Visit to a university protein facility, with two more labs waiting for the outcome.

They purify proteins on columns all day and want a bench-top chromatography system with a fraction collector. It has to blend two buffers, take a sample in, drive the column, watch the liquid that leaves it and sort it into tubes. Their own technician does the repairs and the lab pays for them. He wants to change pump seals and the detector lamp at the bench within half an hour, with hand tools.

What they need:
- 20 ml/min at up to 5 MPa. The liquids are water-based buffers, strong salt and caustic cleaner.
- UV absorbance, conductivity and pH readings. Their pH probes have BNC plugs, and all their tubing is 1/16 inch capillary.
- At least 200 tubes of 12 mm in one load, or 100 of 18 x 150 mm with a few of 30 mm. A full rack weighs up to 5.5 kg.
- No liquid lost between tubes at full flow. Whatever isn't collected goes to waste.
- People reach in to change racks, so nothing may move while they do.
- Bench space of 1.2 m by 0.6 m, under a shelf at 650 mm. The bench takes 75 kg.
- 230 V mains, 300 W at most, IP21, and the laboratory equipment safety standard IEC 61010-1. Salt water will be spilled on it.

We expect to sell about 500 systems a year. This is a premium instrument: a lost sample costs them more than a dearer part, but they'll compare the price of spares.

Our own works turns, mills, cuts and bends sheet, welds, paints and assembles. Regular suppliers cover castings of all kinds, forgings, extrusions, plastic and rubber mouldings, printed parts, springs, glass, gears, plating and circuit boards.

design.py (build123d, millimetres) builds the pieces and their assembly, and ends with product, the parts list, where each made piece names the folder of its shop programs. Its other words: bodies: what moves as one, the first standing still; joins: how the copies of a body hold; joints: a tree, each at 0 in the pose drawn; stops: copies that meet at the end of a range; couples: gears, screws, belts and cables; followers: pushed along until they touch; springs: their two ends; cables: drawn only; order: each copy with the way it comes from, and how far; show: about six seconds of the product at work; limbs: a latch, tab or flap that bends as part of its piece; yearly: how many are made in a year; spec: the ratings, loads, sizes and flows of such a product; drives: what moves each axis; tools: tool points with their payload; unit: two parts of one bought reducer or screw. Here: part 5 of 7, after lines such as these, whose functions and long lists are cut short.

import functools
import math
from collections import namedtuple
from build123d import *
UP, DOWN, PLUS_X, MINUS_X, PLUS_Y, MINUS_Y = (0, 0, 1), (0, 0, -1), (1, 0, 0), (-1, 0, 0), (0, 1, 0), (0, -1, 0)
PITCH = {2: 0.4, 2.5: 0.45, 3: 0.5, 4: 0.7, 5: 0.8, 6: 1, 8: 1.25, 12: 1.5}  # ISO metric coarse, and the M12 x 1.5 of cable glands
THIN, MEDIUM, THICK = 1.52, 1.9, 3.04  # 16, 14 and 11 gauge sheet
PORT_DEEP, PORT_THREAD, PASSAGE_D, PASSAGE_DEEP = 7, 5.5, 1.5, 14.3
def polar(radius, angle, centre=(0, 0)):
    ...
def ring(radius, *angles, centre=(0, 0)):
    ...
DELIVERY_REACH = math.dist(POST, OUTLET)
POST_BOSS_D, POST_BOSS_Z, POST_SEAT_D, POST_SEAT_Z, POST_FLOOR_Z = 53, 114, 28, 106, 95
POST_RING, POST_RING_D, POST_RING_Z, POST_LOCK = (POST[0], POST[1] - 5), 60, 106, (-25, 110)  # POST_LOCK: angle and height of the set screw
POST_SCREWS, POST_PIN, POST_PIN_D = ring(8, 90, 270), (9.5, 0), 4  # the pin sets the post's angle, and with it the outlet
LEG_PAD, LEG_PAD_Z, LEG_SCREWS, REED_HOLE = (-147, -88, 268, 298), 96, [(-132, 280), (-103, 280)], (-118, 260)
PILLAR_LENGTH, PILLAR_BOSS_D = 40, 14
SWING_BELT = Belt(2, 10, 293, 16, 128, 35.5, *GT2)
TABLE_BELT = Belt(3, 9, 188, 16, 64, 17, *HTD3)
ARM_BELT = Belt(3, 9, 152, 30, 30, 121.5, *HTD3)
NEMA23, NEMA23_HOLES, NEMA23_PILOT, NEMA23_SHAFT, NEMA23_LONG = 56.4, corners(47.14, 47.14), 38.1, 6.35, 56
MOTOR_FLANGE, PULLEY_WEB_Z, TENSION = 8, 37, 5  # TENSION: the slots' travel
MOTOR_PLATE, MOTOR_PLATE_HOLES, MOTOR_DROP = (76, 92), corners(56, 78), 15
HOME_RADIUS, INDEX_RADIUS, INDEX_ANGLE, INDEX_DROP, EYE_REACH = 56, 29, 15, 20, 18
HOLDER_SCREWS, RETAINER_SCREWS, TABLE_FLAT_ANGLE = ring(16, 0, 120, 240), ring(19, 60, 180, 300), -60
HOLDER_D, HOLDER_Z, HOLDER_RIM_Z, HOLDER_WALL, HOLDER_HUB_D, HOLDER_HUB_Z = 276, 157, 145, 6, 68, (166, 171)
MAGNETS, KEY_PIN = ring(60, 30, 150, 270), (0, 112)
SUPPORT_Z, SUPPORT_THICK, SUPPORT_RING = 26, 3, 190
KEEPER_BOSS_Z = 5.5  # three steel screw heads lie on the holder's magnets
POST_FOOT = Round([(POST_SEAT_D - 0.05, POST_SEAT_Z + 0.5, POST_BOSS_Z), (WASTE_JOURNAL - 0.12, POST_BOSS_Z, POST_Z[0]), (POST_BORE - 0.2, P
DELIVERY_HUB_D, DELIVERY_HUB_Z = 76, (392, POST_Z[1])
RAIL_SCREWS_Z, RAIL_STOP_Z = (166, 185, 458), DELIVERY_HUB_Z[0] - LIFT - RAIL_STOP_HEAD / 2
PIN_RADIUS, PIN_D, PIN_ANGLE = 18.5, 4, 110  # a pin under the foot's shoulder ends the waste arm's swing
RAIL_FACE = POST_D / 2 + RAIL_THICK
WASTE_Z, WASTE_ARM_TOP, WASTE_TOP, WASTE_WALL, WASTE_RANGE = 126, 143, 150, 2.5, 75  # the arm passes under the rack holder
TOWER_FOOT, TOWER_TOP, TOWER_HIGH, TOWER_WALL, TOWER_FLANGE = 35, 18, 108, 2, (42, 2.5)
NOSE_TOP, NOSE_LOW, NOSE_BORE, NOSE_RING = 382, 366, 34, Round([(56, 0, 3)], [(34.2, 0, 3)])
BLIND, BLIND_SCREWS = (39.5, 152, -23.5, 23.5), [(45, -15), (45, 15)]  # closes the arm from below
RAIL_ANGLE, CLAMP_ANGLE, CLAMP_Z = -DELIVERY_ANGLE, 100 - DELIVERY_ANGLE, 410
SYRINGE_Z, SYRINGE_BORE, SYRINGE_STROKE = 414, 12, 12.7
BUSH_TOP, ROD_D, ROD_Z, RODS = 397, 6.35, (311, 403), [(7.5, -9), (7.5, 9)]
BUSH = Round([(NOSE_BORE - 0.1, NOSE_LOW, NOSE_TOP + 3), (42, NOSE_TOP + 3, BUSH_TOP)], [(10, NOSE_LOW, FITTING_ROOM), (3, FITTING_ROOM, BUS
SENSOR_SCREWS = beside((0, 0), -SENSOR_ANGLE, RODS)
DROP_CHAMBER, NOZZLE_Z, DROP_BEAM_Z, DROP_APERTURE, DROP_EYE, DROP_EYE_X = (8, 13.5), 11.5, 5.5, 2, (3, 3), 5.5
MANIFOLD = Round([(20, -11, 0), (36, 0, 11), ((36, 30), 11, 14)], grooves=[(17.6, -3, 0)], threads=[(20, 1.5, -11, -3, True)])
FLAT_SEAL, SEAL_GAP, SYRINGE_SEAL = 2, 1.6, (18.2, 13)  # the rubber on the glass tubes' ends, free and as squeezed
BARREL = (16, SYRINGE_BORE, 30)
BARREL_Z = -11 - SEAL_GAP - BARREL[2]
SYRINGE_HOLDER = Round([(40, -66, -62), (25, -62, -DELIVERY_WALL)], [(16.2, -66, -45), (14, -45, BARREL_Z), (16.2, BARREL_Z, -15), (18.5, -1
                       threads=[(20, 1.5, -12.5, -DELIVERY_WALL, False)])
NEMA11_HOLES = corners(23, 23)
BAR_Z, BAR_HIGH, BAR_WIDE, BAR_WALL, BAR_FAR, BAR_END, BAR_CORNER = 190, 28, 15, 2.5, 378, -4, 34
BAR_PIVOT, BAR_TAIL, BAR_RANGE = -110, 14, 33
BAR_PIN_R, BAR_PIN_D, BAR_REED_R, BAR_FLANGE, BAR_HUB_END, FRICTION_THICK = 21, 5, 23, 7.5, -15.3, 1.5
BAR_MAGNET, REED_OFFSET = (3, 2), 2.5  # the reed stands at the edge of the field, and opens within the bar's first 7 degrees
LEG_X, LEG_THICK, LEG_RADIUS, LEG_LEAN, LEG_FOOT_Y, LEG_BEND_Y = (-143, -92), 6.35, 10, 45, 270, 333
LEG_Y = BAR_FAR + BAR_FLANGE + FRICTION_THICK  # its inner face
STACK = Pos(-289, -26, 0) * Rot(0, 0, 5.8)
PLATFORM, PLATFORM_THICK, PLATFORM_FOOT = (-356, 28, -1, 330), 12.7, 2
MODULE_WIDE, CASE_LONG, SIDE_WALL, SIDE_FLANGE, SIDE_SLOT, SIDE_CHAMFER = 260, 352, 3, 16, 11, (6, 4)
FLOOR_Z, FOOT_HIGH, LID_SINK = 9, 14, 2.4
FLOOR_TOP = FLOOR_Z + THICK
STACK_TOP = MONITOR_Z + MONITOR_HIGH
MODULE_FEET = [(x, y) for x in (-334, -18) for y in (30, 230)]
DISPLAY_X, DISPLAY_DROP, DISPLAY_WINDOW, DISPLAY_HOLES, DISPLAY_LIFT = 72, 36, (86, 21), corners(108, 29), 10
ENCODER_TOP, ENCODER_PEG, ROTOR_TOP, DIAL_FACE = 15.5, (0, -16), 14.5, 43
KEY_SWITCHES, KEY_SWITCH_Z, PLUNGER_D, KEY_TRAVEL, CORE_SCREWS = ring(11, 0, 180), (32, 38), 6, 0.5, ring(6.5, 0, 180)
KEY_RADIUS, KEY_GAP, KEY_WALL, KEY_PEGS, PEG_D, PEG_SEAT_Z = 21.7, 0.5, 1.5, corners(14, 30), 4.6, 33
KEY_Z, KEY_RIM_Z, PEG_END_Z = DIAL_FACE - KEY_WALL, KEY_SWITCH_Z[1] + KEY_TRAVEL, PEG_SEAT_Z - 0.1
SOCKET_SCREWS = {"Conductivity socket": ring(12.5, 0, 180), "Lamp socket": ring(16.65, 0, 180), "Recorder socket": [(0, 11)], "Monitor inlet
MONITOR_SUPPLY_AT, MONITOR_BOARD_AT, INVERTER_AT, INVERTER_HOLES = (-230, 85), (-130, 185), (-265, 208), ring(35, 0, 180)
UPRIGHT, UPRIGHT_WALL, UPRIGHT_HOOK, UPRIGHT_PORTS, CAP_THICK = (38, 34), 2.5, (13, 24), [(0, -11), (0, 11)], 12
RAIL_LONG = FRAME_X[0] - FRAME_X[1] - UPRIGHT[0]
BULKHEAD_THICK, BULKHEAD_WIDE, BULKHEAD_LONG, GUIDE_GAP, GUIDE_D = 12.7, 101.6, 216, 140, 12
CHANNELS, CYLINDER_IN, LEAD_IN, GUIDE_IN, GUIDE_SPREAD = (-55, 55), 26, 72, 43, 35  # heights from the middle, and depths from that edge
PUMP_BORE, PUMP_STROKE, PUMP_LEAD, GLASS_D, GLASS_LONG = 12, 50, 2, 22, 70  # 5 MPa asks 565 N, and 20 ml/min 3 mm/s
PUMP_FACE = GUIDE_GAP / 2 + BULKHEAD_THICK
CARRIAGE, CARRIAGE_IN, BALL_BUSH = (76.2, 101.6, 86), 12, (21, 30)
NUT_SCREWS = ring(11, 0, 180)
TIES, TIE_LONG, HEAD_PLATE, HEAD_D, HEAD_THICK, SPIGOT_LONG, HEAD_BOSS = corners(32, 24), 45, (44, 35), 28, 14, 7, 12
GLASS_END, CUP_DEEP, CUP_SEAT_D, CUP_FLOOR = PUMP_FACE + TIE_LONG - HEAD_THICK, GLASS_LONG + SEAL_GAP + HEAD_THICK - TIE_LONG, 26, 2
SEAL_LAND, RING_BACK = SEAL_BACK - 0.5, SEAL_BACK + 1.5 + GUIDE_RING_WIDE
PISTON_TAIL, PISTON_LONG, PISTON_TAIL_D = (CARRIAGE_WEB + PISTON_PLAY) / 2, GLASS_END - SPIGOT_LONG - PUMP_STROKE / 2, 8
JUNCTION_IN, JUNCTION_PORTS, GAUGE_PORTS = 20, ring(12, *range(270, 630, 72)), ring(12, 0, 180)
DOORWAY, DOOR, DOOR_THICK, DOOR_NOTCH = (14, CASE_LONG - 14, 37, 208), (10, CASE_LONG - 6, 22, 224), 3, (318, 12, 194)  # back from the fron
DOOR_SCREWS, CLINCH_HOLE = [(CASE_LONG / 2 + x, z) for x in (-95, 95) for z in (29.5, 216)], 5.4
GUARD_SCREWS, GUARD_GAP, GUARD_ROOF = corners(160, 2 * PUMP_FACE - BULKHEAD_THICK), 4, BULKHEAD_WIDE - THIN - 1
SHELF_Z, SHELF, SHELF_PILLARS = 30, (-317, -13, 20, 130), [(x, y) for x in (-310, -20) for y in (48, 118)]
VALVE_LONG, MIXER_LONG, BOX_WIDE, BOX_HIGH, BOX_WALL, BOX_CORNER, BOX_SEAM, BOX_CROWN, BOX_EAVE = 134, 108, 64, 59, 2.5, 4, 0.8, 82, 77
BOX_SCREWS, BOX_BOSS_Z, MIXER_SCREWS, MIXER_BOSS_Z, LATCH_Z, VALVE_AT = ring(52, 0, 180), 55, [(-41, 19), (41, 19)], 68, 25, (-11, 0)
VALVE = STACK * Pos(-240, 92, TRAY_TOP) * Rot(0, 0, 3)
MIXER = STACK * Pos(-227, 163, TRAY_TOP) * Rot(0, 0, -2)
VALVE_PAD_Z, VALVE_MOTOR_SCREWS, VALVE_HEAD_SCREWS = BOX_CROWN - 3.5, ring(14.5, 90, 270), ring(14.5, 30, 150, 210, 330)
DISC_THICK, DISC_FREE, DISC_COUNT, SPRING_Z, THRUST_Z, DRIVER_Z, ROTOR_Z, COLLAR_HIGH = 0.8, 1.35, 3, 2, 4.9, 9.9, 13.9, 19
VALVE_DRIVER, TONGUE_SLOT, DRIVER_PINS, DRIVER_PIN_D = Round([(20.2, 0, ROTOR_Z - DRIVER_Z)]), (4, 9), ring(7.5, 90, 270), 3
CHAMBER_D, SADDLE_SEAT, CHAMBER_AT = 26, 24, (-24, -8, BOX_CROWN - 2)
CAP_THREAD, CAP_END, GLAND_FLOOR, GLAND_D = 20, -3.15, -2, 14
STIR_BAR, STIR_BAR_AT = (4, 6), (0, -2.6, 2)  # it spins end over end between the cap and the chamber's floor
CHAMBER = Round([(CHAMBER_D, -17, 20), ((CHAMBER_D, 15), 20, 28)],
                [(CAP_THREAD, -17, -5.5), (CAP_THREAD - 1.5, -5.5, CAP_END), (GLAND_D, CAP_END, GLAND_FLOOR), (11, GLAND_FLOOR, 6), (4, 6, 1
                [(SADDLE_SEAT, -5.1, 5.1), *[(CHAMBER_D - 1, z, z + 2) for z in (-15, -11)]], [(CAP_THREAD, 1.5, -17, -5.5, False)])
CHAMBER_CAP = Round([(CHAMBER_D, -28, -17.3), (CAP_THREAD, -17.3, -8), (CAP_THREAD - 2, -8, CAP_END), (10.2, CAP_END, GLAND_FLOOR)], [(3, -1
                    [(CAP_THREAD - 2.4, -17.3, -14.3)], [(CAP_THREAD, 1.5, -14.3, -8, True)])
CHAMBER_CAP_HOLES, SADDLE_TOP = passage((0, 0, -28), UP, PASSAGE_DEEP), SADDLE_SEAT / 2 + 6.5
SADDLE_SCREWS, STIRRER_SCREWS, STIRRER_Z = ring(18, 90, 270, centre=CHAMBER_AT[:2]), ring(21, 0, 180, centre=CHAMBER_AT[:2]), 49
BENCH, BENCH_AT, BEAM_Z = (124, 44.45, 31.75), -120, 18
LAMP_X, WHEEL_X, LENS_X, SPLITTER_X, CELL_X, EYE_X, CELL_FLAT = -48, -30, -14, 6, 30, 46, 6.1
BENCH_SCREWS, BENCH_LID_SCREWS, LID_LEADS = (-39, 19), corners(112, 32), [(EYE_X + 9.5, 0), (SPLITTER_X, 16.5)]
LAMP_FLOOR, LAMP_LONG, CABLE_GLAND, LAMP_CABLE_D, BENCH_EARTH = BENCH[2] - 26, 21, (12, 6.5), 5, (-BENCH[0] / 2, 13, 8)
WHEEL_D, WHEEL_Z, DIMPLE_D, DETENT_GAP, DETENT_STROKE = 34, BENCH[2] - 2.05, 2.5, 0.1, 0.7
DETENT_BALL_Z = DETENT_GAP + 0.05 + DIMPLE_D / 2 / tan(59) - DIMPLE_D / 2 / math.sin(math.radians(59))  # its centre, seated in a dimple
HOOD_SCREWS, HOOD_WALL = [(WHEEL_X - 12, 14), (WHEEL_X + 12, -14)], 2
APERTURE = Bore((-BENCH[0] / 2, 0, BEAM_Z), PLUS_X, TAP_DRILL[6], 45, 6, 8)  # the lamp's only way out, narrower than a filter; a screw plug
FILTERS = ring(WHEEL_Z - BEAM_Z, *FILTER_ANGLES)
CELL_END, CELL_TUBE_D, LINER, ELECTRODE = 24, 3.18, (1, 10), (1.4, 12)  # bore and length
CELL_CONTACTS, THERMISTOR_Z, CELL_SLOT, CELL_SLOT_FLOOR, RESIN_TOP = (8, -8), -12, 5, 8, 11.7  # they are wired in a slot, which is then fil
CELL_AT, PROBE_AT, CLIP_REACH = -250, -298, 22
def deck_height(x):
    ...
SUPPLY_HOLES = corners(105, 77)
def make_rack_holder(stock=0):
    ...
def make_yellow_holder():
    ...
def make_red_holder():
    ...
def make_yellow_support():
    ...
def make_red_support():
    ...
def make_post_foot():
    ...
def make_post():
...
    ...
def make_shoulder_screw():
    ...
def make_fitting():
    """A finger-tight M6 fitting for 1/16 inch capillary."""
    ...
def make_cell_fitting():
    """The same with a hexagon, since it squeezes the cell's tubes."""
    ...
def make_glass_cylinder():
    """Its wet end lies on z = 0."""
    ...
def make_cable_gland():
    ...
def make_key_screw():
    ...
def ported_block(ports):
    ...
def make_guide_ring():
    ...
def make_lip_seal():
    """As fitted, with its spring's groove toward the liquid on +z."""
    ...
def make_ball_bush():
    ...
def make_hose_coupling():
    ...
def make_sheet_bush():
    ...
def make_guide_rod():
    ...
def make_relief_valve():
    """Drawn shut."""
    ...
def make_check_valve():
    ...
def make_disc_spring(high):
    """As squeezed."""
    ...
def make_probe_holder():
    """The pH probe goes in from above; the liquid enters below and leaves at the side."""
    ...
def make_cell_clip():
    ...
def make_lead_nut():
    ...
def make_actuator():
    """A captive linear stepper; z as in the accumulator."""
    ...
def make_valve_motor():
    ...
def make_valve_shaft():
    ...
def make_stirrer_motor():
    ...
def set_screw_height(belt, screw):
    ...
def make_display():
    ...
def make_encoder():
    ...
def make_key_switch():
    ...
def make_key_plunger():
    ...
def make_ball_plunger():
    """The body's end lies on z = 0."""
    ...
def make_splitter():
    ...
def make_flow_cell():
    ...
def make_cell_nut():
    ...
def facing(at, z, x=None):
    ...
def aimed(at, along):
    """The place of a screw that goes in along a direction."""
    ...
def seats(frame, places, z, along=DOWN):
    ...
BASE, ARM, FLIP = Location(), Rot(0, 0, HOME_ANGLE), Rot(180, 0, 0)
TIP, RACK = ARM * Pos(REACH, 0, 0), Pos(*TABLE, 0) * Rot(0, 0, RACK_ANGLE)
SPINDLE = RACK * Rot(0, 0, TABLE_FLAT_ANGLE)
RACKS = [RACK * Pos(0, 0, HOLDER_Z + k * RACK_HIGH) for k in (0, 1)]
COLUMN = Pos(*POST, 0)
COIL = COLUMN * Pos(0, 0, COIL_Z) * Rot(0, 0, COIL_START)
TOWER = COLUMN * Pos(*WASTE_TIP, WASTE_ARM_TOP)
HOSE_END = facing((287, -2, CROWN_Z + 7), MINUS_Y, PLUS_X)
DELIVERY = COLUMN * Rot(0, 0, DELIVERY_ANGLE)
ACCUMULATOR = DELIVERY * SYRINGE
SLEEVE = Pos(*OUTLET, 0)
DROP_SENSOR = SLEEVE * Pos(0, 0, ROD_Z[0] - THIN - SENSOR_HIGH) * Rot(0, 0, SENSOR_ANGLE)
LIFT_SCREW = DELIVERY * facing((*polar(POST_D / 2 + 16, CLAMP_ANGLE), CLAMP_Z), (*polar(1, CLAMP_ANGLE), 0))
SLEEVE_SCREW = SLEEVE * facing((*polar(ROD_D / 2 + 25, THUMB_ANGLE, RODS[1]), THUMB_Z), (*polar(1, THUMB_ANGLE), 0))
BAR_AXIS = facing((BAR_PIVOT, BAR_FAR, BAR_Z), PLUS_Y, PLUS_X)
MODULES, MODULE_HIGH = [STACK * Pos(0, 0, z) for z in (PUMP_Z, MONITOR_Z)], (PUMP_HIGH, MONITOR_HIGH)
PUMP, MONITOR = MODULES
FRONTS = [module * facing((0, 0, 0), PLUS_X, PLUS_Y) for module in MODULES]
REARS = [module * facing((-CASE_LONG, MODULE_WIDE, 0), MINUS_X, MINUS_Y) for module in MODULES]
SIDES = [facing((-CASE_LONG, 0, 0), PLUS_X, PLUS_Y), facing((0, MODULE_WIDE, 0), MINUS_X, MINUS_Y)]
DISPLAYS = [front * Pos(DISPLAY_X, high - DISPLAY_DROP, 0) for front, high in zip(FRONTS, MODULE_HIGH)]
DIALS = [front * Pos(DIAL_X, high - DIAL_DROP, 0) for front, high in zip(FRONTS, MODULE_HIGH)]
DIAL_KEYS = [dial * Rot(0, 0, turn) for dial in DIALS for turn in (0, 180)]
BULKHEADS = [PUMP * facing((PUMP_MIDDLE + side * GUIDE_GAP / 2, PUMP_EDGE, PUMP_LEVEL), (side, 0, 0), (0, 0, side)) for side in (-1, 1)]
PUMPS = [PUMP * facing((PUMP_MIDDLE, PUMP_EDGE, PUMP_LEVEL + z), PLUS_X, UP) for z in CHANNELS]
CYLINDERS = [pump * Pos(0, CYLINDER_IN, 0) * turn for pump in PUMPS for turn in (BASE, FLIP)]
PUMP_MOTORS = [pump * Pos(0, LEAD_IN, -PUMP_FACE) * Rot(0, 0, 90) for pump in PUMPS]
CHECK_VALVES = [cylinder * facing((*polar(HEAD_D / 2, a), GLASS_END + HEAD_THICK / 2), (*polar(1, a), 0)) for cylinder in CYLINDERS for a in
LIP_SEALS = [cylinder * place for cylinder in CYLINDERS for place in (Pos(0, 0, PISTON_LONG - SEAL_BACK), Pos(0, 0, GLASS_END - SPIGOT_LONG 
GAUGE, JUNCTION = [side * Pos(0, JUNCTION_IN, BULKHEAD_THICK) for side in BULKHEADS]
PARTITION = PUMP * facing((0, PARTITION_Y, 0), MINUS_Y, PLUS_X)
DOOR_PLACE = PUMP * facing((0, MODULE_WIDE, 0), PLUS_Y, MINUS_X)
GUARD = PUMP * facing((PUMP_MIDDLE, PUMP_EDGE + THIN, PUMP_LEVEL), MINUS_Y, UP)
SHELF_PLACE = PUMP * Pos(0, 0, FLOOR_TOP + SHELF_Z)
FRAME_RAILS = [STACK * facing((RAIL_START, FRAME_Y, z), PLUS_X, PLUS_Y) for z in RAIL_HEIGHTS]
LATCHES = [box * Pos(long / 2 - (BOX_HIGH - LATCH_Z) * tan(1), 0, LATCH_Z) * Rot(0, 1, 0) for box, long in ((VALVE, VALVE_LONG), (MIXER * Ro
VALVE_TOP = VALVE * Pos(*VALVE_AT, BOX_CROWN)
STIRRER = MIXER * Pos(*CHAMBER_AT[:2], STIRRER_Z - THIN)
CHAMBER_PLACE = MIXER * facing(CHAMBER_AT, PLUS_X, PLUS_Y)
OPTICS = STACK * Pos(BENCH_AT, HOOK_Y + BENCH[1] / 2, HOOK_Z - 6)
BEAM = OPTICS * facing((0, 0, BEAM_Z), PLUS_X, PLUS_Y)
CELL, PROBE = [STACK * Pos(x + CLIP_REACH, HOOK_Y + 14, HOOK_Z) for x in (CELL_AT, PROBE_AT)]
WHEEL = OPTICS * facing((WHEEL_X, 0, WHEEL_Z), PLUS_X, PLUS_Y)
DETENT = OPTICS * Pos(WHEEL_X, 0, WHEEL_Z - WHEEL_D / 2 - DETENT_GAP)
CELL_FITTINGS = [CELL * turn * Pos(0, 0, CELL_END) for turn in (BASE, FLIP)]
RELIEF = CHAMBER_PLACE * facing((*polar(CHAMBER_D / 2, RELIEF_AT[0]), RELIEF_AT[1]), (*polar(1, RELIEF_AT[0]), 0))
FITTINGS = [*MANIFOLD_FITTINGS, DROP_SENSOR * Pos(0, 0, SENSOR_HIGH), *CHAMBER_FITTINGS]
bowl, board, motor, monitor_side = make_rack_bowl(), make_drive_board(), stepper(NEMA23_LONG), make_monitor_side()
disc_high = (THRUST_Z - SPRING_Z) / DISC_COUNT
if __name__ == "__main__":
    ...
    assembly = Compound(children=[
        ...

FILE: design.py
        # Holder and racks
        RACK * make_rack_holder(),  # Rack holder-1
        *[p * standard("Holder screw") for p in seats(SPINDLE, HOLDER_SCREWS, HOLDER_HUB_Z[1])],  # Holder screw
        *[p * standard("Rack magnet") for p in seats(RACK, MAGNETS, HOLDER_Z - 3)],  # Rack magnet
        RACK * Pos(*KEY_PIN, HOLDER_Z - HOLDER_WALL) * grooved_pin("Key pin"),  # Key pin-1
        RACKS[0] * bowl,  # Red rack bowl-1
        RACKS[1] * bowl,  # Yellow rack bowl-1
        *[p * standard("Keeper screw") for rack in RACKS for p in seats(rack, MAGNETS, 0, UP)],  # Keeper screw
        *[p * standard("Keeper nut") for rack in RACKS for p in seats(rack, MAGNETS, KEEPER_BOSS_Z)],  # Keeper nut
        RACKS[0] * Pos(0, 0, SUPPORT_Z) * make_red_support(),  # Red support-1
        RACKS[1] * Pos(0, 0, SUPPORT_Z) * make_yellow_support(),  # Yellow support-1
        RACKS[0] * make_red_holder(),  # Red holder-1
        RACKS[1] * make_yellow_holder(),  # Yellow holder-1
        # Post and waste arm
        COLUMN * make_post_foot(),  # Post foot-1
        *[p * standard("Post screw") for p in seats(COLUMN, POST_SCREWS, POST_FLOOR_Z, UP)],  # Post screw
        COLUMN * Pos(*POST_PIN, POST_SEAT_Z - 6) * grooved_pin("Post pin"),  # Post pin-1
        COLUMN * Rot(0, 0, POST_LOCK[0]) * facing((POST_FOOT.outside[0][0] / 2 + 16, 0, POST_LOCK[1]), PLUS_X) * standard("Post set screw"),  # Post set screw-1
        COLUMN * make_post(),  # Post-1
        COLUMN * make_post_cap(),  # Post cap-1
        COLUMN * make_post_rail(),  # Post rail-1
        *[COLUMN * aimed((RAIL_FACE, 0, z), MINUS_X) * standard("Rail screw") for z in RAIL_SCREWS_Z],  # Rail screw
        COLUMN * aimed((RAIL_FACE, 0, RAIL_STOP_Z), MINUS_X) * standard("Rail stop"),  # Rail stop-1
        COIL * make_return_spring(),  # Return spring-1
        COLUMN * make_waste_arm(),  # Waste arm-1
        COLUMN * Pos(*polar(PIN_RADIUS, PIN_ANGLE), WASTE_TOP - WASTE_WALL) * grooved_pin("Waste pin"),  # Waste pin-1
        TOWER * make_waste_tower(),  # Waste tower-1
        TOWER * Pos(0, 0, TOWER_HIGH) * make_funnel(),  # Funnel-1
        HOSE_END * make_hose_coupling(),  # Hose coupling-1
        # Delivery arm, accumulator and outlet
        DELIVERY * make_delivery_arm(),  # Delivery arm-1
        DELIVERY * Pos(0, 0, DELIVERY_HUB_Z[0] - THIN) * make_delivery_cover(),  # Delivery cover-1
        *[p * standard("Blind screw") for p in seats(DELIVERY, BLIND_SCREWS, DELIVERY_HUB_Z[0] - THIN, UP)],  # Blind screw
        LIFT_SCREW * thumb_screw(6, 16),  # Lift screw-1
        DELIVERY * Rot(0, 0, CLAMP_ANGLE) * facing((NUT_RADIUS, 0, CLAMP_Z), PLUS_X, UP) * standard("Lift nut"),  # Lift nut-1
        ACCUMULATOR * make_manifold(),  # Manifold-1
        *[p * make_fitting() for p in FITTINGS],  # Fitting
        ACCUMULATOR * make_syringe_holder(),  # Syringe holder-1
        ACCUMULATOR * stepped((BARREL[0], BARREL_Z, BARREL_Z + BARREL[2]), bore=SYRINGE_BORE),  # Syringe barrel-1
        ACCUMULATOR * stepped((SYRINGE_SEAL[0], -11 - FLAT_SEAL, -11), bore=SYRINGE_SEAL[1]),  # Syringe seal-1
        ACCUMULATOR * make_syringe_piston(),  # Syringe piston-1
        ACCUMULATOR * Pos(0, 0, -15) * o_ring("Syringe O-ring"),  # Syringe O-ring-1
        ACCUMULATOR * make_actuator(),  # Actuator-1
        ACCUMULATOR * stepped((8, -58, -50), (5, -50, -22), (3, -22, -16)),  # Actuator rod-1
        *[p * standard("Actuator screw") for p in seats(ACCUMULATOR, NEMA11_HOLES, -62)],  # Actuator screw
        SLEEVE * Pos(0, 0, NOSE_TOP) * make_nose_ring(),  # Nose ring-1
        SLEEVE * make_outlet_bush(),  # Outlet bush-1
        DELIVERY * aimed((DELIVERY_REACH + BUSH.outside[0][0] / 2 + 10, 0, NOSE_SCREW_Z), MINUS_X) * standard("Nose screw"),  # Nose screw-1
        DELIVERY * facing((DELIVERY_REACH + NOSE_NUT_RADIUS, 0, NOSE_SCREW_Z), PLUS_X, UP) * standard("Nose nut"),  # Nose nut-1
        SLEEVE_SCREW * thumb_screw(4, 25),  # Sleeve screw-1
        *[p * make_outlet_rod() for p in seats(SLEEVE, RODS, ROD_Z[0])],  # Outlet rod
        SLEEVE * Pos(0, 0, ROD_Z[1]) * make_rod_link(),  # Rod link-1
        *[p * standard("Link screw") for p in seats(SLEEVE, RODS, ROD_Z[1] + THIN)],  # Link screw
        SLEEVE * Pos(0, 0, ROD_Z[0] - THIN) * Rot(0, 0, 180) * make_sensor_bracket(),  # Sensor bracket-1
        DROP_SENSOR * make_sensor_housing(),  # Sensor housing-1
        *[p * standard("Outlet screw") for p in seats(DROP_SENSOR, SENSOR_SCREWS, 3.5, UP)],  # Outlet screw
        DROP_SENSOR * facing((-DROP_EYE_X, 0, DROP_BEAM_Z), MINUS_X) * stepped((DROP_EYE[0], 0, DROP_EYE[1])),  # Drop lamp-1
        DROP_SENSOR * facing((DROP_EYE_X, 0, DROP_BEAM_Z), PLUS_X) * stepped((DROP_EYE[0], 0, DROP_EYE[1])),  # Drop photocell-1
        # Safety bar
        Pos(0, 0, LEG_PAD_Z) * Rot(0, 0, 90) * make_bar_leg(),  # Bar leg-1
        *[p * standard("Leg screw") for p in seats(BASE, LEG_SCREWS, LEG_PAD_Z + LEG_THICK)],  # Leg screw
        Pos(0, 0, BAR_Z) * make_safety_bar(),  # Safety bar-1
        BAR_AXIS * make_bar_hub(),  # Bar hub-1
        BAR_AXIS * Pos(-BAR_PIN_R, 0, -BAR_WIDE) * grooved_pin("Bar pin"),  # Bar pin-1
        BAR_AXIS * Pos(0, -BAR_REED_R, BAR_FLANGE - BAR_MAGNET[1]) * standard("Bar magnet"),  # Bar magnet-1
        BAR_AXIS * stepped((30, BAR_FLANGE, LEG_Y - BAR_FAR), bore=10.2),  # Friction washer-1
        BAR_AXIS * Pos(0, 0, BAR_HUB_END - 0.7) * stepped((18, 0, 0.7), bore=10.3),  # Bar spring washer-1
        aimed((BAR_PIVOT, LEG_Y, BAR_Z), PLUS_Y) * make_shoulder_screw(),  # Bar pivot-1
        facing((BAR_PIVOT, LEG_Y + LEG_THICK, BAR_Z), PLUS_Y) * standard("Pivot nut"),  # Pivot nut-1
        facing((BAR_PIVOT + REED_OFFSET, LEG_Y, BAR_Z + BAR_REED_R), PLUS_Y) * stepped((6, 0, 14)),  # Reed switch-1
        Pos(*REED_HOLE, deck_height(REED_HOLE[0] + 3.5)) * stepped((4.9, -6, 0), (7, 0, 1.5), bore=3.4),  # Deck bush-1
        # Stack: platform, frame and tray
        STACK * Pos(0, 0, PLATFORM_FOOT) * make_platform(),  # Platform-1
        *[p * standard("Platform foot") for p in seats(STACK, PLATFORM_FEET, PLATFORM_FOOT)],  # Platform foot
        *[STACK * p * make_upright() for p in UPRIGHT_PLACES],  # Upright
        *[p * standard("Upright screw") for p in seats(STACK, UPRIGHT_SCREWS, PLATFORM_FOOT, UP)],  # Upright screw
        *[STACK * p * Pos(0, 0, UPRIGHT_HIGH) * make_upright_cap() for p in UPRIGHT_PLACES],  # Upright cap
        *[p * make_frame_rail() for p in FRAME_RAILS],  # Frame rail
        *[rail * aimed((0, 0, z), along) * standard("Frame screw") for z, along in ((RAIL_LONG + UPRIGHT_WALL, DOWN), (-UPRIGHT_WALL, UP)) for rail in FRAME_RAILS],  # Frame screw
        STACK * Pos(0, 0, STACK_TOP) * make_tray(),  # Tray-1
        # Stack: the two cases
        PUMP * SIDES[0] * make_pump_side(),  # Pump side-1
        PUMP * SIDES[1] * make_pump_wet_side(),  # Pump wet side-1
        *[p * stepped((CLINCH_HOLE, -0.9, 0), (7.9, 0, 2), bore=4) for p in seats(DOOR_PLACE, DOOR_SCREWS, -SIDE_WALL, UP)],  # Door nut
        DOOR_PLACE * make_pump_door(),  # Pump door-1
        *[p * thumb_screw(4, 8) for p in seats(DOOR_PLACE, DOOR_SCREWS, DOOR_THICK)],  # Door screw
        *[MONITOR * p * monitor_side for p in SIDES],  # Monitor side
        PUMP * Pos(0, 0, FLOOR_Z) * make_pump_floor(),  # Pump floor-1
        MONITOR * Pos(0, 0, FLOOR_Z) * make_monitor_floor(),  # Monitor floor-1
        *[p * standard("Module foot") for module in MODULES for p in seats(module, MODULE_FEET, FLOOR_Z)],  # Module foot
        *[module * Pos(0, 0, high - LID_SINK - MEDIUM) * make_module_lid() for module, high in zip(MODULES, MODULE_HIGH)],  # Module lid
        FRONTS[0] * make_pump_front_plate(),  # Pump front plate-1
        FRONTS[1] * make_monitor_front_plate(),  # Monitor front plate-1
        REARS[0] * make_pump_rear_panel(),  # Pump rear panel-1
        REARS[1] * make_monitor_rear_panel(),  # Monitor rear panel-1
        *[p * standard("Case screw") for *ends, high in zip(FRONTS, REARS, MODULE_HIGH) for end in ends for p in seats(end, case_screws(high), THIN)],  # Case screw
        FRONTS[0] * make_pump_bezel(),  # Pump bezel-1
        FRONTS[1] * make_monitor_bezel(),  # Monitor bezel-1
        *[p * standard("Bezel screw") for front, high in zip(FRONTS, MODULE_HIGH) for p in seats(front, bezel_screws(high), 0, UP)],  # Bezel screw
        *[p * Pos(0, 0, DISPLAY_LIFT) * make_display() for p in DISPLAYS],  # Display
        *[p * standard("Display standoff") for display in DISPLAYS for p in seats(display, DISPLAY_HOLES, 0)],  # Display standoff
        *[p * standard("Display screw") for display in DISPLAYS for p in seats(display, DISPLAY_HOLES, DISPLAY_LIFT + 1.6)],  # Display screw
        *[p * make_encoder() for p in DIALS],  # Encoder
        *[p * stepped((34.06, THIN + 6, ROTOR_TOP), bore=26.05) for p in DIALS],  # Encoder rotor
        *[p * make_dial() for p in DIALS],  # Dial
        *[p * make_dial_core() for p in DIALS],  # Dial core
        *[p * standard("Core screw") for dial in DIALS for p in seats(dial, CORE_SCREWS, 0, UP)],  # Core screw
        *[p * Pos(KEY_SWITCHES[0]) * make_key_switch() for p in DIAL_KEYS],  # Key switch
        *[p * Pos(KEY_SWITCHES[0]) * make_key_plunger() for p in DIAL_KEYS],  # Key plunger
        *[p * make_dial_key() for p in DIAL_KEYS],  # Dial key
        *[p * make_key_screw() for key in DIAL_KEYS for p in seats(key, KEY_PEGS[2:], PEG_END_Z, UP)],  # Key screw
        # Pump
        BULKHEADS[0] * make_motor_bulkhead(),  # Motor bulkhead-1
        BULKHEADS[1] * make_front_bulkhead(),  # Front bulkhead-1
        *[p * standard("Bulkhead screw") for p in seats(PUMP, BULKHEAD_SCREWS, FLOOR_Z, UP)],  # Bulkhead screw
        *[p * make_guide_rod() for pump in PUMPS for p in seats(pump, GUIDES, -GUIDE_GAP / 2)],  # Guide rod
        *[p * standard("Guide screw") for side in BULKHEADS for p in seats(side, channel_places(GUIDES), BULKHEAD_THICK)],  # Guide screw
        *[p * Pos(0, 0, -CARRIAGE[0] / 2) * make_carriage() for p in PUMPS],  # Carriage
        *[p * make_ball_bush() for pump in PUMPS for z in (CARRIAGE[0] / 2 - BALL_BUSH[1], -CARRIAGE[0] / 2) for p in seats(pump, GUIDES, z)],  # Guide bush
        *[p * motor for p in PUMP_MOTORS],  # Pump motor
        *[p * stepped((10, 3.1 - NEMA23_LONG, 2 * PUMP_FACE - 4)) for p in PUMP_MOTORS],  # Lead screw
        *[p * standard("Pump motor screw") for face in PUMP_MOTORS for p in seats(face, NEMA23_HOLES, BULKHEAD_THICK)],  # Pump motor screw
        *[p * Pos(0, LEAD_IN, CARRIAGE[0] / 2) * make_lead_nut() for p in PUMPS],  # Lead nut
        *[p * standard("Nut screw") for pump in PUMPS for p in seats(pump * Pos(0, LEAD_IN, 0), NUT_SCREWS, CARRIAGE[0] / 2 + 4)],  # Nut screw
        *[p * Pos(0, CYLINDER_IN, 10) * standard("Piston stud") for p in PUMPS],  # Piston stud
        *[p * make_pump_piston() for p in CYLINDERS],  # Pump piston
        *[p * Pos(0, 0, PISTON_LONG - RING_BACK) * make_guide_ring() for p in CYLINDERS],  # Guide ring
        *[p * make_lip_seal() for p in LIP_SEALS[::2]],  # Piston seal
        *[p * make_lip_seal() for p in LIP_SEALS[1::2]],  # Cylinder seal
        *[p * Pos(0, 0, GLASS_END - GLASS_LONG - SEAL_GAP / 2) * o_ring("Glass cushion") for p in CYLINDERS],  # Glass cushion
        *[p * Pos(0, 0, PUMP_FACE) * make_cylinder_cup() for p in CYLINDERS],  # Cylinder cup
        *[p * Pos(0, 0, GLASS_END) * make_glass_cylinder() for p in CYLINDERS],  # Glass cylinder
        *[p * Pos(0, 0, GLASS_END) * make_pump_head() for p in CYLINDERS],  # Pump head
        *[p * Pos(0, 0, PUMP_FACE + TIE_LONG) * make_head_plate() for p in CYLINDERS],  # Head plate
        *[p * standard("Tie screw") for cylinder in CYLINDERS for p in seats(cylinder, TIES, PUMP_FACE + TIE_LONG + THICK)],  # Tie screw
        *[p * standoff(4, TIE_LONG, 8) for cylinder in CYLINDERS for p in seats(cylinder, TIES, PUMP_FACE)],  # Tie spacer
        *[p * make_check_valve() for p in CHECK_VALVES[::2]],  # Inlet valve
        *[p * make_check_valve() for p in CHECK_VALVES[1::2]],  # Outlet valve
        JUNCTION * ported_block(JUNCTION_PORTS),  # Junction-1
        GAUGE * ported_block(GAUGE_PORTS),  # Pressure sensor-1
        *[p * Pos(0, 0, 12) * standard("Junction screw") for p in (JUNCTION, GAUGE)],  # Junction screw
        PARTITION * make_pump_partition(),  # Pump partition-1
        *[p * standard("Partition screw") for p in seats(PARTITION, PARTITION_FIXINGS, THICK)],  # Partition screw
        GUARD * make_pump_guard(),  # Pump guard-1
        *[p * standard("Guard screw") for p in seats(GUARD, GUARD_SCREWS, 0, UP)],  # Guard screw

        *[p * standoff(4, SHELF_Z, 8) for p in seats(PUMP, SHELF_PILLARS, FLOOR_TOP)],  # Shelf pillar
        *[p * standard("Shelf nut") for p in seats(PUMP, SHELF_PILLARS, FLOOR_Z, UP)],  # Shelf nut
        SHELF_PLACE * make_pump_shelf(),  # Pump shelf-1
        *[p * standard("Shelf screw") for p in seats(SHELF_PLACE, SHELF_PILLARS, MEDIUM)],  # Shelf screw
        # Valve and mixer
        VALVE * make_valve_housing(),  # Valve housing-1
        MIXER * make_mixer_housing(),  # Mixer housing-1
        *[p * make_latch() for p in LATCHES],  # Latch
        *[p * standard("Box screw") for p in seats(VALVE, BOX_SCREWS, BOX_BOSS_Z - BOX_WALL, UP)],  # Box screw
        *[p * standard("Mixer screw") for p in seats(MIXER, MIXER_SCREWS, BOX_CROWN - 2)],  # Mixer screw
        VALVE * make_valve_cover(),  # Valve cover-1
        VALVE * Pos(*VALVE_AT, VALVE_PAD_Z) * make_valve_motor(),  # Valve motor-1
        VALVE * Pos(*VALVE_AT, VALVE_PAD_Z) * make_valve_shaft(),  # Valve shaft-1
        VALVE_TOP * make_valve_collar(),  # Valve collar-1
        *[p * standard("Collar screw") for p in seats(VALVE_TOP, VALVE_MOTOR_SCREWS, 11)],  # Collar screw
        *[VALVE_TOP * Pos(0, 0, SPRING_Z + disc_high * (k + k % 2)) * Rot(180 * (k % 2), 0, 0) * make_disc_spring(disc_high) for k in range(DISC_COUNT)],  # Disc spring
        VALVE_TOP * stepped((14, THRUST_Z, THRUST_Z + 1.5), bore=6.2),  # Thrust seat-1
        VALVE_TOP * stepped((13.8, THRUST_Z + 1.5, DRIVER_Z), bore=6.02),  # Thrust race-1
        VALVE_TOP * Pos(0, 0, DRIVER_Z) * make_valve_driver(),  # Valve driver-1
        *[p * grooved_pin("Driver pin") for p in seats(VALVE_TOP, DRIVER_PINS, DRIVER_Z)],  # Driver pin
        VALVE_TOP * Pos(0, 0, ROTOR_Z) * make_valve_rotor(),  # Valve rotor-1
        VALVE_TOP * Pos(0, 0, COLLAR_HIGH) * make_valve_head(),  # Valve head-1
        *[p * standard("Valve screw") for p in seats(VALVE_TOP, VALVE_HEAD_SCREWS, 31.5)],  # Valve screw
        MIXER * make_mixer_cover(),  # Mixer cover-1
        STIRRER * make_stirrer_plate(),  # Stirrer plate-1
        *[p * standard("Stirrer screw") for p in seats(MIXER, STIRRER_SCREWS, STIRRER_Z - THIN, UP)],  # Stirrer screw
        STIRRER * make_stirrer_motor(),  # Stirrer motor-1
        STIRRER * stepped((1.97, -14.95, 13)),  # Stirrer shaft-1
        *[p * standard("Stirrer motor screw") for p in seats(STIRRER, ring(8.5, 90, 270), THIN)],  # Stirrer motor screw
        STIRRER * Pos(0, 0, 7.5) * make_magnet_rotor(),  # Magnet rotor-1
        *[p * standard("Stirrer magnet") for p in seats(STIRRER, ring(6, 0, 180), 12.5)],  # Stirrer magnet
        CHAMBER_PLACE * make_mixing_chamber(),  # Mixing chamber-1
        CHAMBER_PLACE * make_chamber_cap(),  # Chamber cap-1
        RELIEF * make_relief_valve(),  # Relief valve-1
        CHAMBER_PLACE * Pos(0, 0, (CAP_END + GLAND_FLOOR) / 2) * o_ring("Chamber O-ring"),  # Chamber O-ring-1
        # The stir bar lies free in the chamber, where the rotor's magnets drag it round.
        CHAMBER_PLACE * Pos(STIR_BAR_AT) * stepped((STIR_BAR[0], -STIR_BAR[1] / 2, STIR_BAR[1] / 2)),  # Stir bar-1
        MIXER * Pos(CHAMBER_AT) * make_chamber_saddle(),  # Chamber saddle-1
        MIXER * Pos(CHAMBER_AT) * Pos(0, 0, SADDLE_TOP) * standard("Chamber screw"),  # Chamber screw-1
        *[p * standard("Saddle screw") for p in seats(MIXER, SADDLE_SCREWS, BOX_CROWN + 4)],  # Saddle screw
        # Optical unit and conductivity cell
        OPTICS * make_optical_bench(),  # Optical bench-1
        *[OPTICS * aimed((x, BENCH[1] / 2, 6), MINUS_Y) * standard("Bench screw") for x in BENCH_SCREWS],  # Bench screw
        OPTICS * Pos(0, 0, BENCH[2]) * make_bench_lid(),  # Bench lid-1
        *[p * standard("Bench lid screw") for p in seats(OPTICS, BENCH_LID_SCREWS, BENCH[2] + THIN)],  # Bench lid screw
        *[p * make_sheet_bush() for p in [*seats(OPTICS, LID_LEADS, BENCH[2] + THIN), SLEEVE * Pos(0, 0, ROD_Z[1] + THIN), *[dial * FLIP for dial in DIALS]]],  # Sheet bush
        OPTICS * Pos(LAMP_X, 0, LAMP_FLOOR) * stepped((8.9, 0, LAMP_LONG)),  # Mercury lamp-1
        OPTICS * Pos(LAMP_X, 0, BENCH[2] + THIN) * Rot(0, 0, 36) * make_cable_gland(),  # Cable gland-1
        OPTICS * aimed(APERTURE.at, PLUS_X) * standard("Bench plug"),  # Bench plug-1
        WHEEL * make_filter_wheel(),  # Filter wheel-1
        *[p * stepped((6, -2, 2)) for p in seats(WHEEL, FILTERS, 0)],  # Filter
        DETENT * make_ball_plunger(),  # Filter detent-1
        DETENT * Pos(0, 0, DETENT_BALL_Z) * Sphere(DIMPLE_D / 2),  # Detent ball-1
        OPTICS * Pos(0, 0, BENCH[2] + THIN) * make_filter_hood(),  # Filter hood-1
        *[p * thumb_screw(3, 10) for p in seats(OPTICS, HOOD_SCREWS, BENCH[2] + THIN + HOOD_WALL)],  # Hood screw
        BEAM * stepped((12, LENS_X - 2.05, LENS_X + 2.05)),  # Lens-1
        OPTICS * Pos(SPLITTER_X, 0, BEAM_Z - 6) * Rot(0, 0, 45) * make_splitter(),  # Beam splitter-1
        *[p * stepped((6.9, 0, 5)) for p in (BEAM * Pos(0, 0, EYE_X), OPTICS * facing((SPLITTER_X, 11, BEAM_Z), PLUS_Y))],  # Photodiode
        OPTICS * Pos(CELL_X, 0, 0) * make_flow_cell(),  # Flow cell-1
        OPTICS * Pos(CELL_X, 0, 0) * make_cell_nut(),  # Locking nut-1
        CELL * make_conductivity_cell(),  # Conductivity cell-1
        CELL * stepped((CELL_TUBE_D, -LINER[1] / 2, LINER[1] / 2), bore=LINER[0]),  # Cell liner-1
        *[p * Pos(0, 0, -PORT_DEEP) * stepped((CELL_TUBE_D, -ELECTRODE[1], 0), bore=ELECTRODE[0]) for p in CELL_FITTINGS],  # Cell electrode
        *[p * make_cell_fitting() for p in CELL_FITTINGS],  # Cell fitting
        *[CELL * facing((0, 0, z), PLUS_Y) * stepped((1, CELL_TUBE_D / 2, 3), (1.95, 3, CELL_SLOT_FLOOR)) for z in CELL_CONTACTS],  # Cell contact
        CELL * facing((0, 0, THERMISTOR_Z), PLUS_Y) * stepped((1.95, CELL_TUBE_D / 2, CELL_SLOT_FLOOR)),  # Cell thermistor-1
        CELL * cell_slot(RESIN_TOP),  # Cell resin-1
        PROBE * make_probe_holder(),  # Probe holder-1
        *[p * make_cell_clip() for p in (CELL, PROBE)],  # Cell clip
        *[p * aimed((-CLIP_REACH, -12, 0), MINUS_Y) * standard("Clip screw") for p in (CELL, PROBE)],  # Clip screw
    ])


# ---- The product
def each(name, last, first=1):
    return [f"{name}-{k}" for k in range(first, last + 1)]


def one(*names):
    return [f"{name}-1" for name in names]


def thread(male, d, start, end, pitch=None):
    return {"male": male, "d": d, "pitch": pitch or PITCH[d], "from": list(start), "to": list(end)}


def nuts(places, d, z0, z1):
    return [thread(False, d, (x, y, z0), (x, y, z1)) for x, y in places]


def stud(d, length):
    return [thread(True, d, (0, 0, 0), (0, 0, -length))]


def bought(name, material, finish, grams, threads=(), **more):
    return {"bought": name, "material": material, "finish": finish, "grams": grams, **({"threads": threads} if threads else {}), **more}


def bought_standoff(size, length, stud_long, grams):
    return bought(f"male-female hexagon standoff M{size} x {length} + {stud_long}, steel", "steel", "zinc steel", grams,
                  stud(size, stud_long) + nuts([(0, 0)], size, length, length - 2.3 * size))


def bought_pulley(belt, teeth, bore, hub, screw, grams, side=1):
    z = side * set_screw_height(belt, screw)
    return bought(f"timing pulley {belt.pitch} mm pitch, {teeth} teeth, {belt.width} mm belt, bore {bore}", "aluminium 6061",
                  "aluminium", grams, [thread(False, screw, (bore / 2, 0, z), (hub / 2, 0, z))])


def bought_belt(belt):
    return bought(f"timing belt round-tooth {belt.pitch} mm, {belt.width} wide, endless, {belt.teeth * belt.pitch} long, {belt.teeth} teeth",
                  "rubber", "black rubber", 10, flexible=True)


CASTING, LIGHT, EXTRUDED, SHEET, STEEL = "aluminium A356", "aluminium 6061-T6", "aluminium 6063-T6", "steel DC01", "mild steel S235"
SHAFT_STEEL, STAINLESS, ACETAL, WETTED = "steel C45", "stainless steel 304", "acetal (POM)", "PPSU"
CASE_GREY, BEZEL_GREY, BLACK, PEEK = "#66676a paint", "#57585c plastic", "#1f2022 plastic", "#d3c6a8 plastic"
MADE = {  # (material, finish): pieces
    (CASTING, "#515256 paint"): ["Deck", "Swing arm"], (CASTING, "#5f6062 paint"): ["Lower housing"], (CASTING, "#2a2b2d paint"): ["Rack holder"],
    (SHEET, "zinc steel"): ["Drive plate", "Board carrier", "Motor plate", "Idler lever", "Connector panel", "Home flag", "Bearing retainer", "Pump floor",
                            "Monitor floor", "Pump front plate", "Monitor front plate", "Pump shelf", "Pump partition", "Stirrer plate"],
    (SHEET, CASE_GREY): ["Module lid", "Pump rear panel", "Monitor rear panel"], (SHEET, "black paint"): ["Arm cover", "Delivery cover", "Bench lid"],
    (LIGHT, "#4a4b4e paint"): ["Platform"], (STEEL, "zinc steel"): ["Motor bulkhead", "Front bulkhead"],
    (SHAFT_STEEL, "steel"): ["Hollow post"],
    (STAINLESS, "stainless steel"): ["Inner shaft", "Table shaft", "Rod link", "Sensor bracket", "Outlet rod", "Head plate", "Valve driver", "Filter wheel", "Pump guard"],
    ("titanium grade 2", "titanium"): ["Pump piston"],
    (LIGHT, "aluminium"): ["Swing spacer", "Clamp ring", "Inner spacer", "Table spacer", "Pulley spacer", "Idler bush", "Post foot",
                           "Post", "Post rail", "Syringe holder", "Bar hub", "Valve collar", "Dial", "Magnet rotor", "Carriage",
                           "Swing inner spacer", "Table inner spacer", "Shaft spacer"],
    (LIGHT, "#434447 paint"): ["Post cap"], (LIGHT, "black anodised aluminium"): ["Optical bench"], ("aluminium 5052-H32", "#2b2d33 paint"): ["Bar leg"],
    (EXTRUDED, CASE_GREY): ["Pump side", "Pump wet side", "Monitor side"], (EXTRUDED, "#4f5053 paint"): ["Upright", "Frame rail"],
    (ACETAL, BLACK): ["Nose ring", "Cylinder cup"], ("ABS", BLACK): ["Sensor housing", "Dial core"], (ACETAL, "#3c3d41 plastic"): ["Outlet bush"],
    ("ABS", "#3a2a30 plastic"): ["Funnel"], (WETTED, "white plastic"): ["Syringe piston"], ("acrylic", "clear"): ["Pump door"],
    (WETTED, BLACK): ["Manifold", "Conductivity cell", "Valve rotor"], (WETTED, PEEK): ["Pump head", "Valve head"], (WETTED, "#3b3d40 plastic"): ["Mixing chamber", "Chamber cap"],
    ("PP", "#f5b400 plastic"): ["Yellow holder"], ("PP", "#6d2f3a plastic"): ["Red holder"],
    ("PP", "#b9b9b4 plastic"): ["Yellow rack bowl", "Yellow support", "Red support"], ("PP", "#b1a75a plastic"): ["Red rack bowl"],
    ("ABS", "#434447 plastic"): ["Delivery arm", "Waste tower", "Upright cap", "Dial key"],
    ("PA6-GF30", "#2b2d33 plastic"): ["Safety bar"], ("PA6-GF30", "#434447 plastic"): ["Waste arm"], ("ABS", "#232325 plastic"): ["Tray"],
    ("ABS", BEZEL_GREY): ["Pump bezel", "Monitor bezel", "Valve housing", "Mixer housing", "Valve cover", "Mixer cover"], ("PA12", BLACK): ["Latch", "Chamber saddle", "Filter hood"],
    ("spring steel", "steel"): ["Return spring"], ("FR4", "green"): ["Drive board", "Monitor board"]}
PIECES = {name: {"folder": "rack_bowl" if "bowl" in name else name.lower().replace(" ", "_"), "material": material, "finish": finish}
          for (material, finish), names in MADE.items() for name in names}
for name, shape in (("Manifold", MANIFOLD), ("Syringe holder", SYRINGE_HOLDER), ("Mixing chamber", CHAMBER), ("Chamber cap", CHAMBER_CAP)):
    PIECES[name]["threads"] = [thread(male, d, (0, 0, z0), (0, 0, z1), pitch) for d, pitch, z0, z1, male in shape.threads]

STEPPER = "hybrid stepper motor, frame 56 x 56, 1.8 degrees, 1 N m, 1.5 A, tapped flange"
PUMP_STEPPER = "lead screw stepper motor, frame 56 x 56, 1 N m, 1.5 A, Tr10 x 2 with flanged nut"
ACTUATOR = "captive linear stepper actuator, frame 28, 12.7 mm, 60 N, 0.6 A, with home switch"
VALVE_MOTOR, STIRRER_MOTOR = "gear motor 37 mm, 24 V 0.3 A, 30 rpm, 1 N m, stainless shaft, with two-channel position encoder", "brushed DC motor 24 mm, 24 V 1 W"
ENCODER, THRUST = "hollow-shaft rotary encoder 40 mm, 30 detents, 5 V", "thrust ball bearing F6-14M, 6 x 14 x 5, stainless"
KEY_SWITCH, BALL_PLUNGER = "sealed momentary push switch 10 mm, 0.5 mm travel, 2.5 N, 5 V 10 mA", "slotted detent screw M4 x 9 with a sprung 2.5 mm ball, stainless, 4 to 9 N"
PIECES |= {name: bought(f"O-ring {bore} x {cord}, perfluorinated (FFKM)", "rubber FKM", "black rubber", 0.1) for name, (bore, cord) in O_RINGS.items()}
PIECES["Glass cushion"] = bought("O-ring {} x {}, EPDM".format(*O_RINGS["Glass cushion"]), "rubber EPDM", "black rubber", 0.2)
PIECES |= {name: bought(f"grooved pin ISO 8740 {d} x {long}", "stainless steel 303", "stainless steel", round(d * d * long / 160, 1)) for name, (d, long) in GROOVED_PINS.items()}
PIECES |= {name: {"bought": code} for name, code in STANDARD.items()}
PIECES |= {f"{name} {side} ring": {"bought": f"BEARING {code}"} for name, code in (("Shaft", 6800), ("Table", 6902), ("Idler", 608)) for side in ("inner", "outer")}
PIECES |= {name: bought(kind + (", with tapped ears" if name in SOCKET_SCREWS else ", snap-in"), "PA6", BLACK, grams, nuts(SOCKET_SCREWS.get(name, []), 3, -THIN, -THIN - 3))
           for name, kind, grams in (
    ("Pump inlet", "IEC C14 appliance inlet with two-pole switch and fuse, 10 A 250 V", 27), ("Pump bus socket", "RJ-45 bus socket", 6),
    ("Pump lead socket", "6-pin circular socket, 2 A", 5), ("Sensor socket", "3-pin circular socket, 8 mm", 2),
    ("Monitor inlet", "IEC C14 appliance inlet, 10 A 250 V", 14), ("Monitor switch", "two-pole rocker switch, 10 A 250 V", 8), ("Monitor bus socket", "RJ-45 socket", 6),
    ("Conductivity socket", "9-pin D-sub socket", 7), ("Lamp socket", "lamp socket, 1 kV, with a leading earth contact", 6), ("Earth socket", "4 mm banana socket", 2),
    ("Probe socket", "BNC socket", 8), ("Recorder socket", "6-pin mini-DIN socket", 4))}
PIECES |= {
    "Swing inner ring": bought("ball bearing 6907-2RS, 35 x 55 x 10", "bearing steel", "steel", 28),
    "Swing outer ring": bought("ball bearing 6907-2RS, 35 x 55 x 10", "bearing steel", "steel", 47),
    "Preload washer": bought("wave spring washer 35 x 41, 120 N at 0.5", "spring steel", "steel", 1, flexible=True),
    "Bar spring washer": bought("wave spring washer 10.3 x 18, 150 N at 0.7", "stainless spring steel 301", "stainless steel", 0.6, flexible=True),
    "Disc spring": bought(f"disc spring DIN 2093 B, 20 x 10.2 x {DISC_THICK}, {DISC_FREE} free, 748 N at 0.41", "spring steel 51CrV4", "blackened steel", 1.4, flexible=True),
    "Thrust seat": bought(THRUST, "stainless steel 440C", "steel", 1.3), "Thrust race": bought(THRUST, "stainless steel 440C", "steel", 2.2),
    "Friction washer": bought("fibre friction washer 10.2 x 30 x 1.5", "phenolic laminate", "#4a3526 plastic", 1.3),
    "Idler washer": bought("large washer ISO 7093 M3", "steel", "zinc steel", 0.3),
    "Pillar": bought_standoff(5, PILLAR_LENGTH, 10, 17), "Motor pillar": bought_standoff(4, MOTOR_DROP, 8, 4.9),
    "Shelf pillar": bought_standoff(4, SHELF_Z, 8, 9.9), "Sensor pillar": bought_standoff(3, INDEX_DROP, 6, 4),
    "Grommet": bought("soft cable bush with low lips, 20 mm hole in 3 mm plate", "rubber", "black rubber", 1.5),
    "Deck bush": bought("cable bush for a 5 mm hole, 6 long", "rubber", "black rubber", 0.2),
    "Earth washer": bought("serrated lock washer DIN 6798 A, M4", "spring steel", "zinc steel", 0.1),
    "Sheet bush": bought("cable bush for a 5 mm hole in sheet", "rubber", "black rubber", 0.1),
    "Swing stop": bought("stop pin 10 x 10, steel in a rubber sleeve, M5 stud", "steel", "black rubber", 5, stud(5, 9)),
    "Stepper": bought(STEPPER, "laminated steel", "black paint", 660, nuts(NEMA23_HOLES, 5, 0, -MOTOR_FLANGE)), "Stepper shaft": bought(STEPPER, "steel", "steel", 40),
    "Pump motor": bought(PUMP_STEPPER, "laminated steel", "black paint", 660, nuts(NEMA23_HOLES, 5, 0, -MOTOR_FLANGE)),
    "Lead screw": bought(PUMP_STEPPER, "stainless steel", "steel", 100),
    "Lead nut": bought(PUMP_STEPPER, "bronze", "bronze", 35),
    "Actuator": bought(ACTUATOR, "laminated steel", "black paint", 115, nuts(NEMA11_HOLES, 2.5, -66, -71)),
    "Actuator rod": bought(ACTUATOR, "stainless steel", "steel", 8, [thread(True, 3, (0, 0, -22), (0, 0, -16))]),
    "Valve motor": bought(VALVE_MOTOR, "steel", "zinc steel", 190, nuts(VALVE_MOTOR_SCREWS, 3, 0, -7)), "Valve shaft": bought(VALVE_MOTOR, "stainless steel", "steel", 8),
    "Stirrer motor": bought(STIRRER_MOTOR, "steel", "zinc steel", 30, nuts(ring(8.5, 90, 270), 2, 0, -3.5)), "Stirrer shaft": bought(STIRRER_MOTOR, "steel", "steel", 0.7),
    "Swing motor pulley": bought_pulley(SWING_BELT, 16, NEMA23_SHAFT, 16, 3, 5), "Table motor pulley": bought_pulley(TABLE_BELT, 16, NEMA23_SHAFT, 16, 3, 8),
    "Inner pulley": bought_pulley(TABLE_BELT, 64, 10, 20, 4, 95), "Hub pulley": bought_pulley(ARM_BELT, 30, 10, 20, 4, 21),
    "Tip pulley": bought_pulley(ARM_BELT, 30, 15, 25, 4, 20, -1),
    "Swing pulley": bought("timing pulley 2 mm pitch, 128 teeth, 10 mm belt, flange mount, bore 23", "aluminium 6061", "aluminium", 88),
    "Swing belt": bought_belt(SWING_BELT), "Table belt": bought_belt(TABLE_BELT), "Arm belt": bought_belt(ARM_BELT),
    "Power supply": bought("enclosed switching power supply, 100-240 V to 24 V, 108 W, 4.5 A, fused, overload protected",
                           "aluminium", "aluminium", 340, nuts(SUPPLY_HOLES, 3, 0, 3.4)),
    "Earth tag": bought("ring terminal M4", "copper", "tin", 0.5), "Optical sensor": bought("reflective optical sensor, 5 V 20 mA", "PC", BLACK, 2),
    "Indicator lamp": bought("LED panel indicator 5 mm, 2 V 10 mA", "PC", "#3a3b3e plastic", 0.5), "Reed switch": bought("reed switch in a 6 mm tube, 5 V 10 mA", "PA6", BLACK, 1),
    "Drop lamp": bought("infrared LED 3 mm, flat top, 1.3 V 20 mA", "epoxy", "clear", 0.1),
    "Drop photocell": bought("phototransistor 3 mm, flat top, with daylight filter, 5 V", "epoxy", BLACK, 0.1),
    "Display": bought("character LCD module 20 x 2, 116 x 37, 5 V 80 mA", "FR4 and glass", "#7f8f5a plastic", 55),
    "Encoder": bought(ENCODER, "PBT", BLACK, 10), "Encoder rotor": bought(ENCODER, "PBT", BLACK, 3),
    "Key switch": bought(KEY_SWITCH, "PBT", BLACK, 0.7), "Key plunger": bought(KEY_SWITCH, "PBT", BLACK, 0.2),
    "Key screw": bought("flanged screw for plastics 2.2 x 6, head 6", "steel", "zinc steel", 0.3, [thread(True, 2.2, (0, 0, 0), (0, 0, -6), -1)]),
    "Filter detent": bought(BALL_PLUNGER, "stainless steel 303", "stainless steel", 0.6, stud(4, 9)), "Detent ball": bought(BALL_PLUNGER, "stainless steel 440C", "steel", 0.06),
    "Door screw": bought("knurled thumb screw M4 x 8, with collar", "stainless steel 303", "stainless steel", 9, stud(4, 8)),
    "Hood screw": bought("knurled thumb screw M3 x 10, with collar", "stainless steel 303", "stainless steel", 4, stud(3, 10)),
    "Lift screw": bought("knurled thumb screw M6 x 16, with collar", "stainless steel 303", "stainless steel", 29, stud(6, 16)),
    "Sleeve screw": bought("knurled thumb screw M4 x 25, with collar", "stainless steel 303", "stainless steel", 10, stud(4, 25)),
    "Bar pivot": bought("shoulder screw ISO 7379 10 x 25, M8, class 12.9", "alloy steel", "blackened steel", 30, stud(8, 13)),
    "Fitting": bought("finger-tight flat-bottom fitting M6 for 1/16 inch capillary", "PEEK", BLACK, 0.8, stud(6, 5)),
    "Cell fitting": bought("hexagon flat-bottom fitting M6 for 1/16 inch capillary", "PEEK", BLACK, 0.7, stud(6, 5)),
    "Junction": bought("five-port manifold with its fittings, for 1/16 inch capillary, 10 MPa", "PEEK", PEEK, 20),
    "Pressure sensor": bought("flow-through pressure sensor with its fittings, titanium diaphragm, 0 to 10 MPa, 5 V, 0.5 to 4.5 V out", "titanium", "titanium", 55),
    "Tie spacer": bought_standoff(4, TIE_LONG, 8, 15),
    **{name: bought("spring-energised lip seal 12 x 9 x 2.55, UHMW polyethylene, 20 MPa", "UHMW-PE", "white plastic", 0.1, flexible=True) for name in ("Piston seal", "Cylinder seal")},
    "Guide ring": bought("split piston guide ring 12 x 9 x 2.9", "PTFE", "white plastic", 0.3, flexible=True),
    "Cell liner": bought("PEEK tubing 1/8 inch with 1 mm bore, cut to 10, ends faced", "PEEK", PEEK, 0.1),
    **{f"{side} valve": bought(f"ruby ball {side.lower()} check valve cartridge M6 flat-bottom, 10 MPa", "PEEK", PEEK, 2, stud(6, 5)) for side in ("Inlet", "Outlet")},
    "Syringe barrel": bought("precision-bore glass tube 16 x 12 x 30, ends ground to 0.1", "glass", "clear", 6),
    "Glass cylinder": bought("precision-bore glass tube 22 x 12 x 70, ground outside and on its ends to 0.1, polished 20 degree lead-ins, proof tested to 10 MPa", "glass", "clear", 40),
    "Syringe seal": bought("flat seal 13 x 18.2 x 2, perfluorinated (FFKM)", "rubber FKM", "black rubber", 0.5),
    "Guide rod": bought("hardened and ground shaft 12 h6 x 140, tapped M5 at both ends", "stainless steel 440C", "steel",
                        118, nuts([(0, 0)], 5, 0, 14) + nuts([(0, 0)], 5, GUIDE_GAP, GUIDE_GAP - 14)),
    "Guide bush": bought("linear ball bush 12 x 21 x 30, sealed, 410 N", "stainless steel 440C", "steel", 42),
    "Stir bar": bought("PTFE-coated magnetic stir bar 4 x 6", "magnet steel", "white plastic", 0.3, rattles=True),
    "Mercury lamp": bought("low-pressure mercury pencil lamp on a sheathed 5 kV cable, strikes at 800 V, 270 V 12 mA", "quartz glass", "clear", 3),
    "Cable gland": bought("cable gland M12 x 1.5 with strain relief, for 3 to 6.5 mm, IP68", "brass", "nickel", 10, stud(*CABLE_GLAND)),
    "Lamp inverter": bought("potted ballast inverter for a mercury lamp, 24 V 4 W in, 1 kV strike, 12 mA out", "epoxy", BLACK, 70, nuts(INVERTER_HOLES, 3, 0, 4)),
    "Filter": bought("interference filter 6 x 4", "quartz glass", "#6a5aa0 plastic", 0.3),
    "Lens": bought("fused silica lens 12 x 4", "quartz glass", "clear", 1), "Beam splitter": bought("fused silica plate 14 x 12 x 4", "quartz glass", "clear", 1.5),
    "Photodiode": bought("UV photodiode in a 7 mm can", "steel and glass", "steel", 0.6),
    "Flow cell": bought("quartz flow cell cartridge, 5 mm path", "titanium and quartz", BLACK, 20, [thread(True, 12, (0, 0, 1), (0, 0, -8), 1)]),
    "Locking nut": bought("knurled nut M12 x 1", "stainless steel 303", "stainless steel", 9, [thread(False, 12, (0, 0, 0), (0, 0, -7), 1)]),
    "Cell electrode": bought("titanium tubing 1/8 inch with 1.4 mm bore, cut to 12, ends faced", "titanium", "titanium", 0.35),
    "Cell contact": bought("spring contact pin 2 x 7.5, gold plated, 1 N at 1 mm", "brass", "gold", 0.1),
    "Cell thermistor": bought("10 k thermistor in a 2 mm sleeve", "epoxy", BLACK, 0.05), "Cell resin": bought("potting resin", "epoxy", BLACK, 0.5),
    "Hose coupling": bought("elbow quick coupling for 9 mm hose", "PP", "white plastic", 3), "Cell clip": bought("P-clip 26 mm", "PA6", BLACK, 2),
    "Relief valve": bought("relief valve cartridge M6 flat-bottom, opens at 5.5 MPa, outlet for 1/16 inch capillary", "PEEK", PEEK, 2, stud(6, 5)),
    "Probe holder": bought("flow-through holder for 12 mm pH probes, with its fittings for 1/16 inch capillary", "PEEK", PEEK, 26)}


def pump_parts(k):
    return ([f"{name}-{k}" for name in ("Carriage", "Lead nut", "Piston stud")] + each("Guide bush", 4 * k, 4 * k - 3)
            + [copy for name in ("Nut screw", "Pump piston", "Piston seal", "Guide ring") for copy in each(name, 2 * k, 2 * k - 1)])


KEYS = [f"{module} {key} key" for module in ("pump", "monitor") for key in ("OK", "Esc")]
BODIES = {
    "base": one("Deck"),
    "swing arm": (one("Swing arm", "Hollow post", "Preload washer", "Clamp ring", "Home flag", "Swing pulley", "Arm cover", "Swing inner spacer",
                      "Arm belt", "Idler lever", "Lever screw", "Idler bush", "Idler inner ring", "Idler washer", "Idler screw",
                      "Table spacer", "Bearing retainer") + each("Swing inner ring", 2) + each("Shaft outer ring", 2) + each("Table outer ring", 2)
                  + each("Pulley screw", 4) + each("Hub screw", 4) + each("Cover screw", 4) + each("Retainer screw", 3)),
    "turntable": (one("Rack holder", "Table shaft", "Tip pulley", "Pulley spacer", "Table inner spacer", "Key pin", "Red rack bowl",
                      "Red support", "Red holder", "Yellow rack bowl", "Yellow support", "Yellow holder")
                  + ["Set screw-3"] + each("Table inner ring", 2) + each("Holder screw", 3) + each("Rack magnet", 3) + each("Keeper screw", 6) + each("Keeper nut", 6)),
    "inner shaft": one("Inner shaft", "Inner spacer", "Shaft spacer", "Inner pulley", "Hub pulley") + each("Set screw", 2) + each("Shaft inner ring", 2),
    "idler": one("Idler outer ring"),
    "swing rotor": one("Stepper shaft", "Swing motor pulley", "Motor set screw"),
    "table rotor": ["Stepper shaft-2", "Table motor pulley-1", "Motor set screw-2"],
    "waste arm": one("Waste arm", "Waste tower", "Funnel"),
    "delivery arm": (one("Delivery arm", "Delivery cover", "Lift screw", "Lift nut", "Manifold", "Syringe holder", "Syringe barrel",
                         "Syringe seal", "Actuator", "Nose ring", "Outlet bush", "Nose screw", "Nose nut", "Sleeve screw")
                     + each("Fitting", 2) + each("Blind screw", 2) + each("Actuator screw", 4)),
    "plunger": one("Syringe piston", "Syringe O-ring", "Actuator rod"),
    "outlet": one("Sensor housing", "Sensor bracket", "Rod link", "Drop lamp", "Drop photocell") + ["Fitting-3", "Sheet bush-3"]
    + each("Outlet rod", 2) + each("Link screw", 2) + each("Outlet screw", 2),
    "safety bar": one("Safety bar", "Bar hub", "Bar pin", "Bar magnet"),
    "carriage A": pump_parts(1), "carriage B": pump_parts(2), "lead screw A": ["Lead screw-1"], "lead screw B": ["Lead screw-2"],
    "valve rotor": one("Valve rotor", "Valve driver", "Valve shaft", "Thrust race") + each("Driver pin", 2),
    "stirrer": one("Magnet rotor", "Stirrer shaft") + each("Stirrer magnet", 2),
    "pump dial": one("Dial", "Encoder rotor"), "monitor dial": ["Dial-2", "Encoder rotor-2"],
    **{name: [f"Dial key-{k}", f"Key plunger-{k}", *each("Key screw", 2 * k, 2 * k - 1)] for k, name in enumerate(KEYS, 1)},
    "filter wheel": one("Filter wheel") + each("Filter", 3), "detent ball": one("Detent ball")}
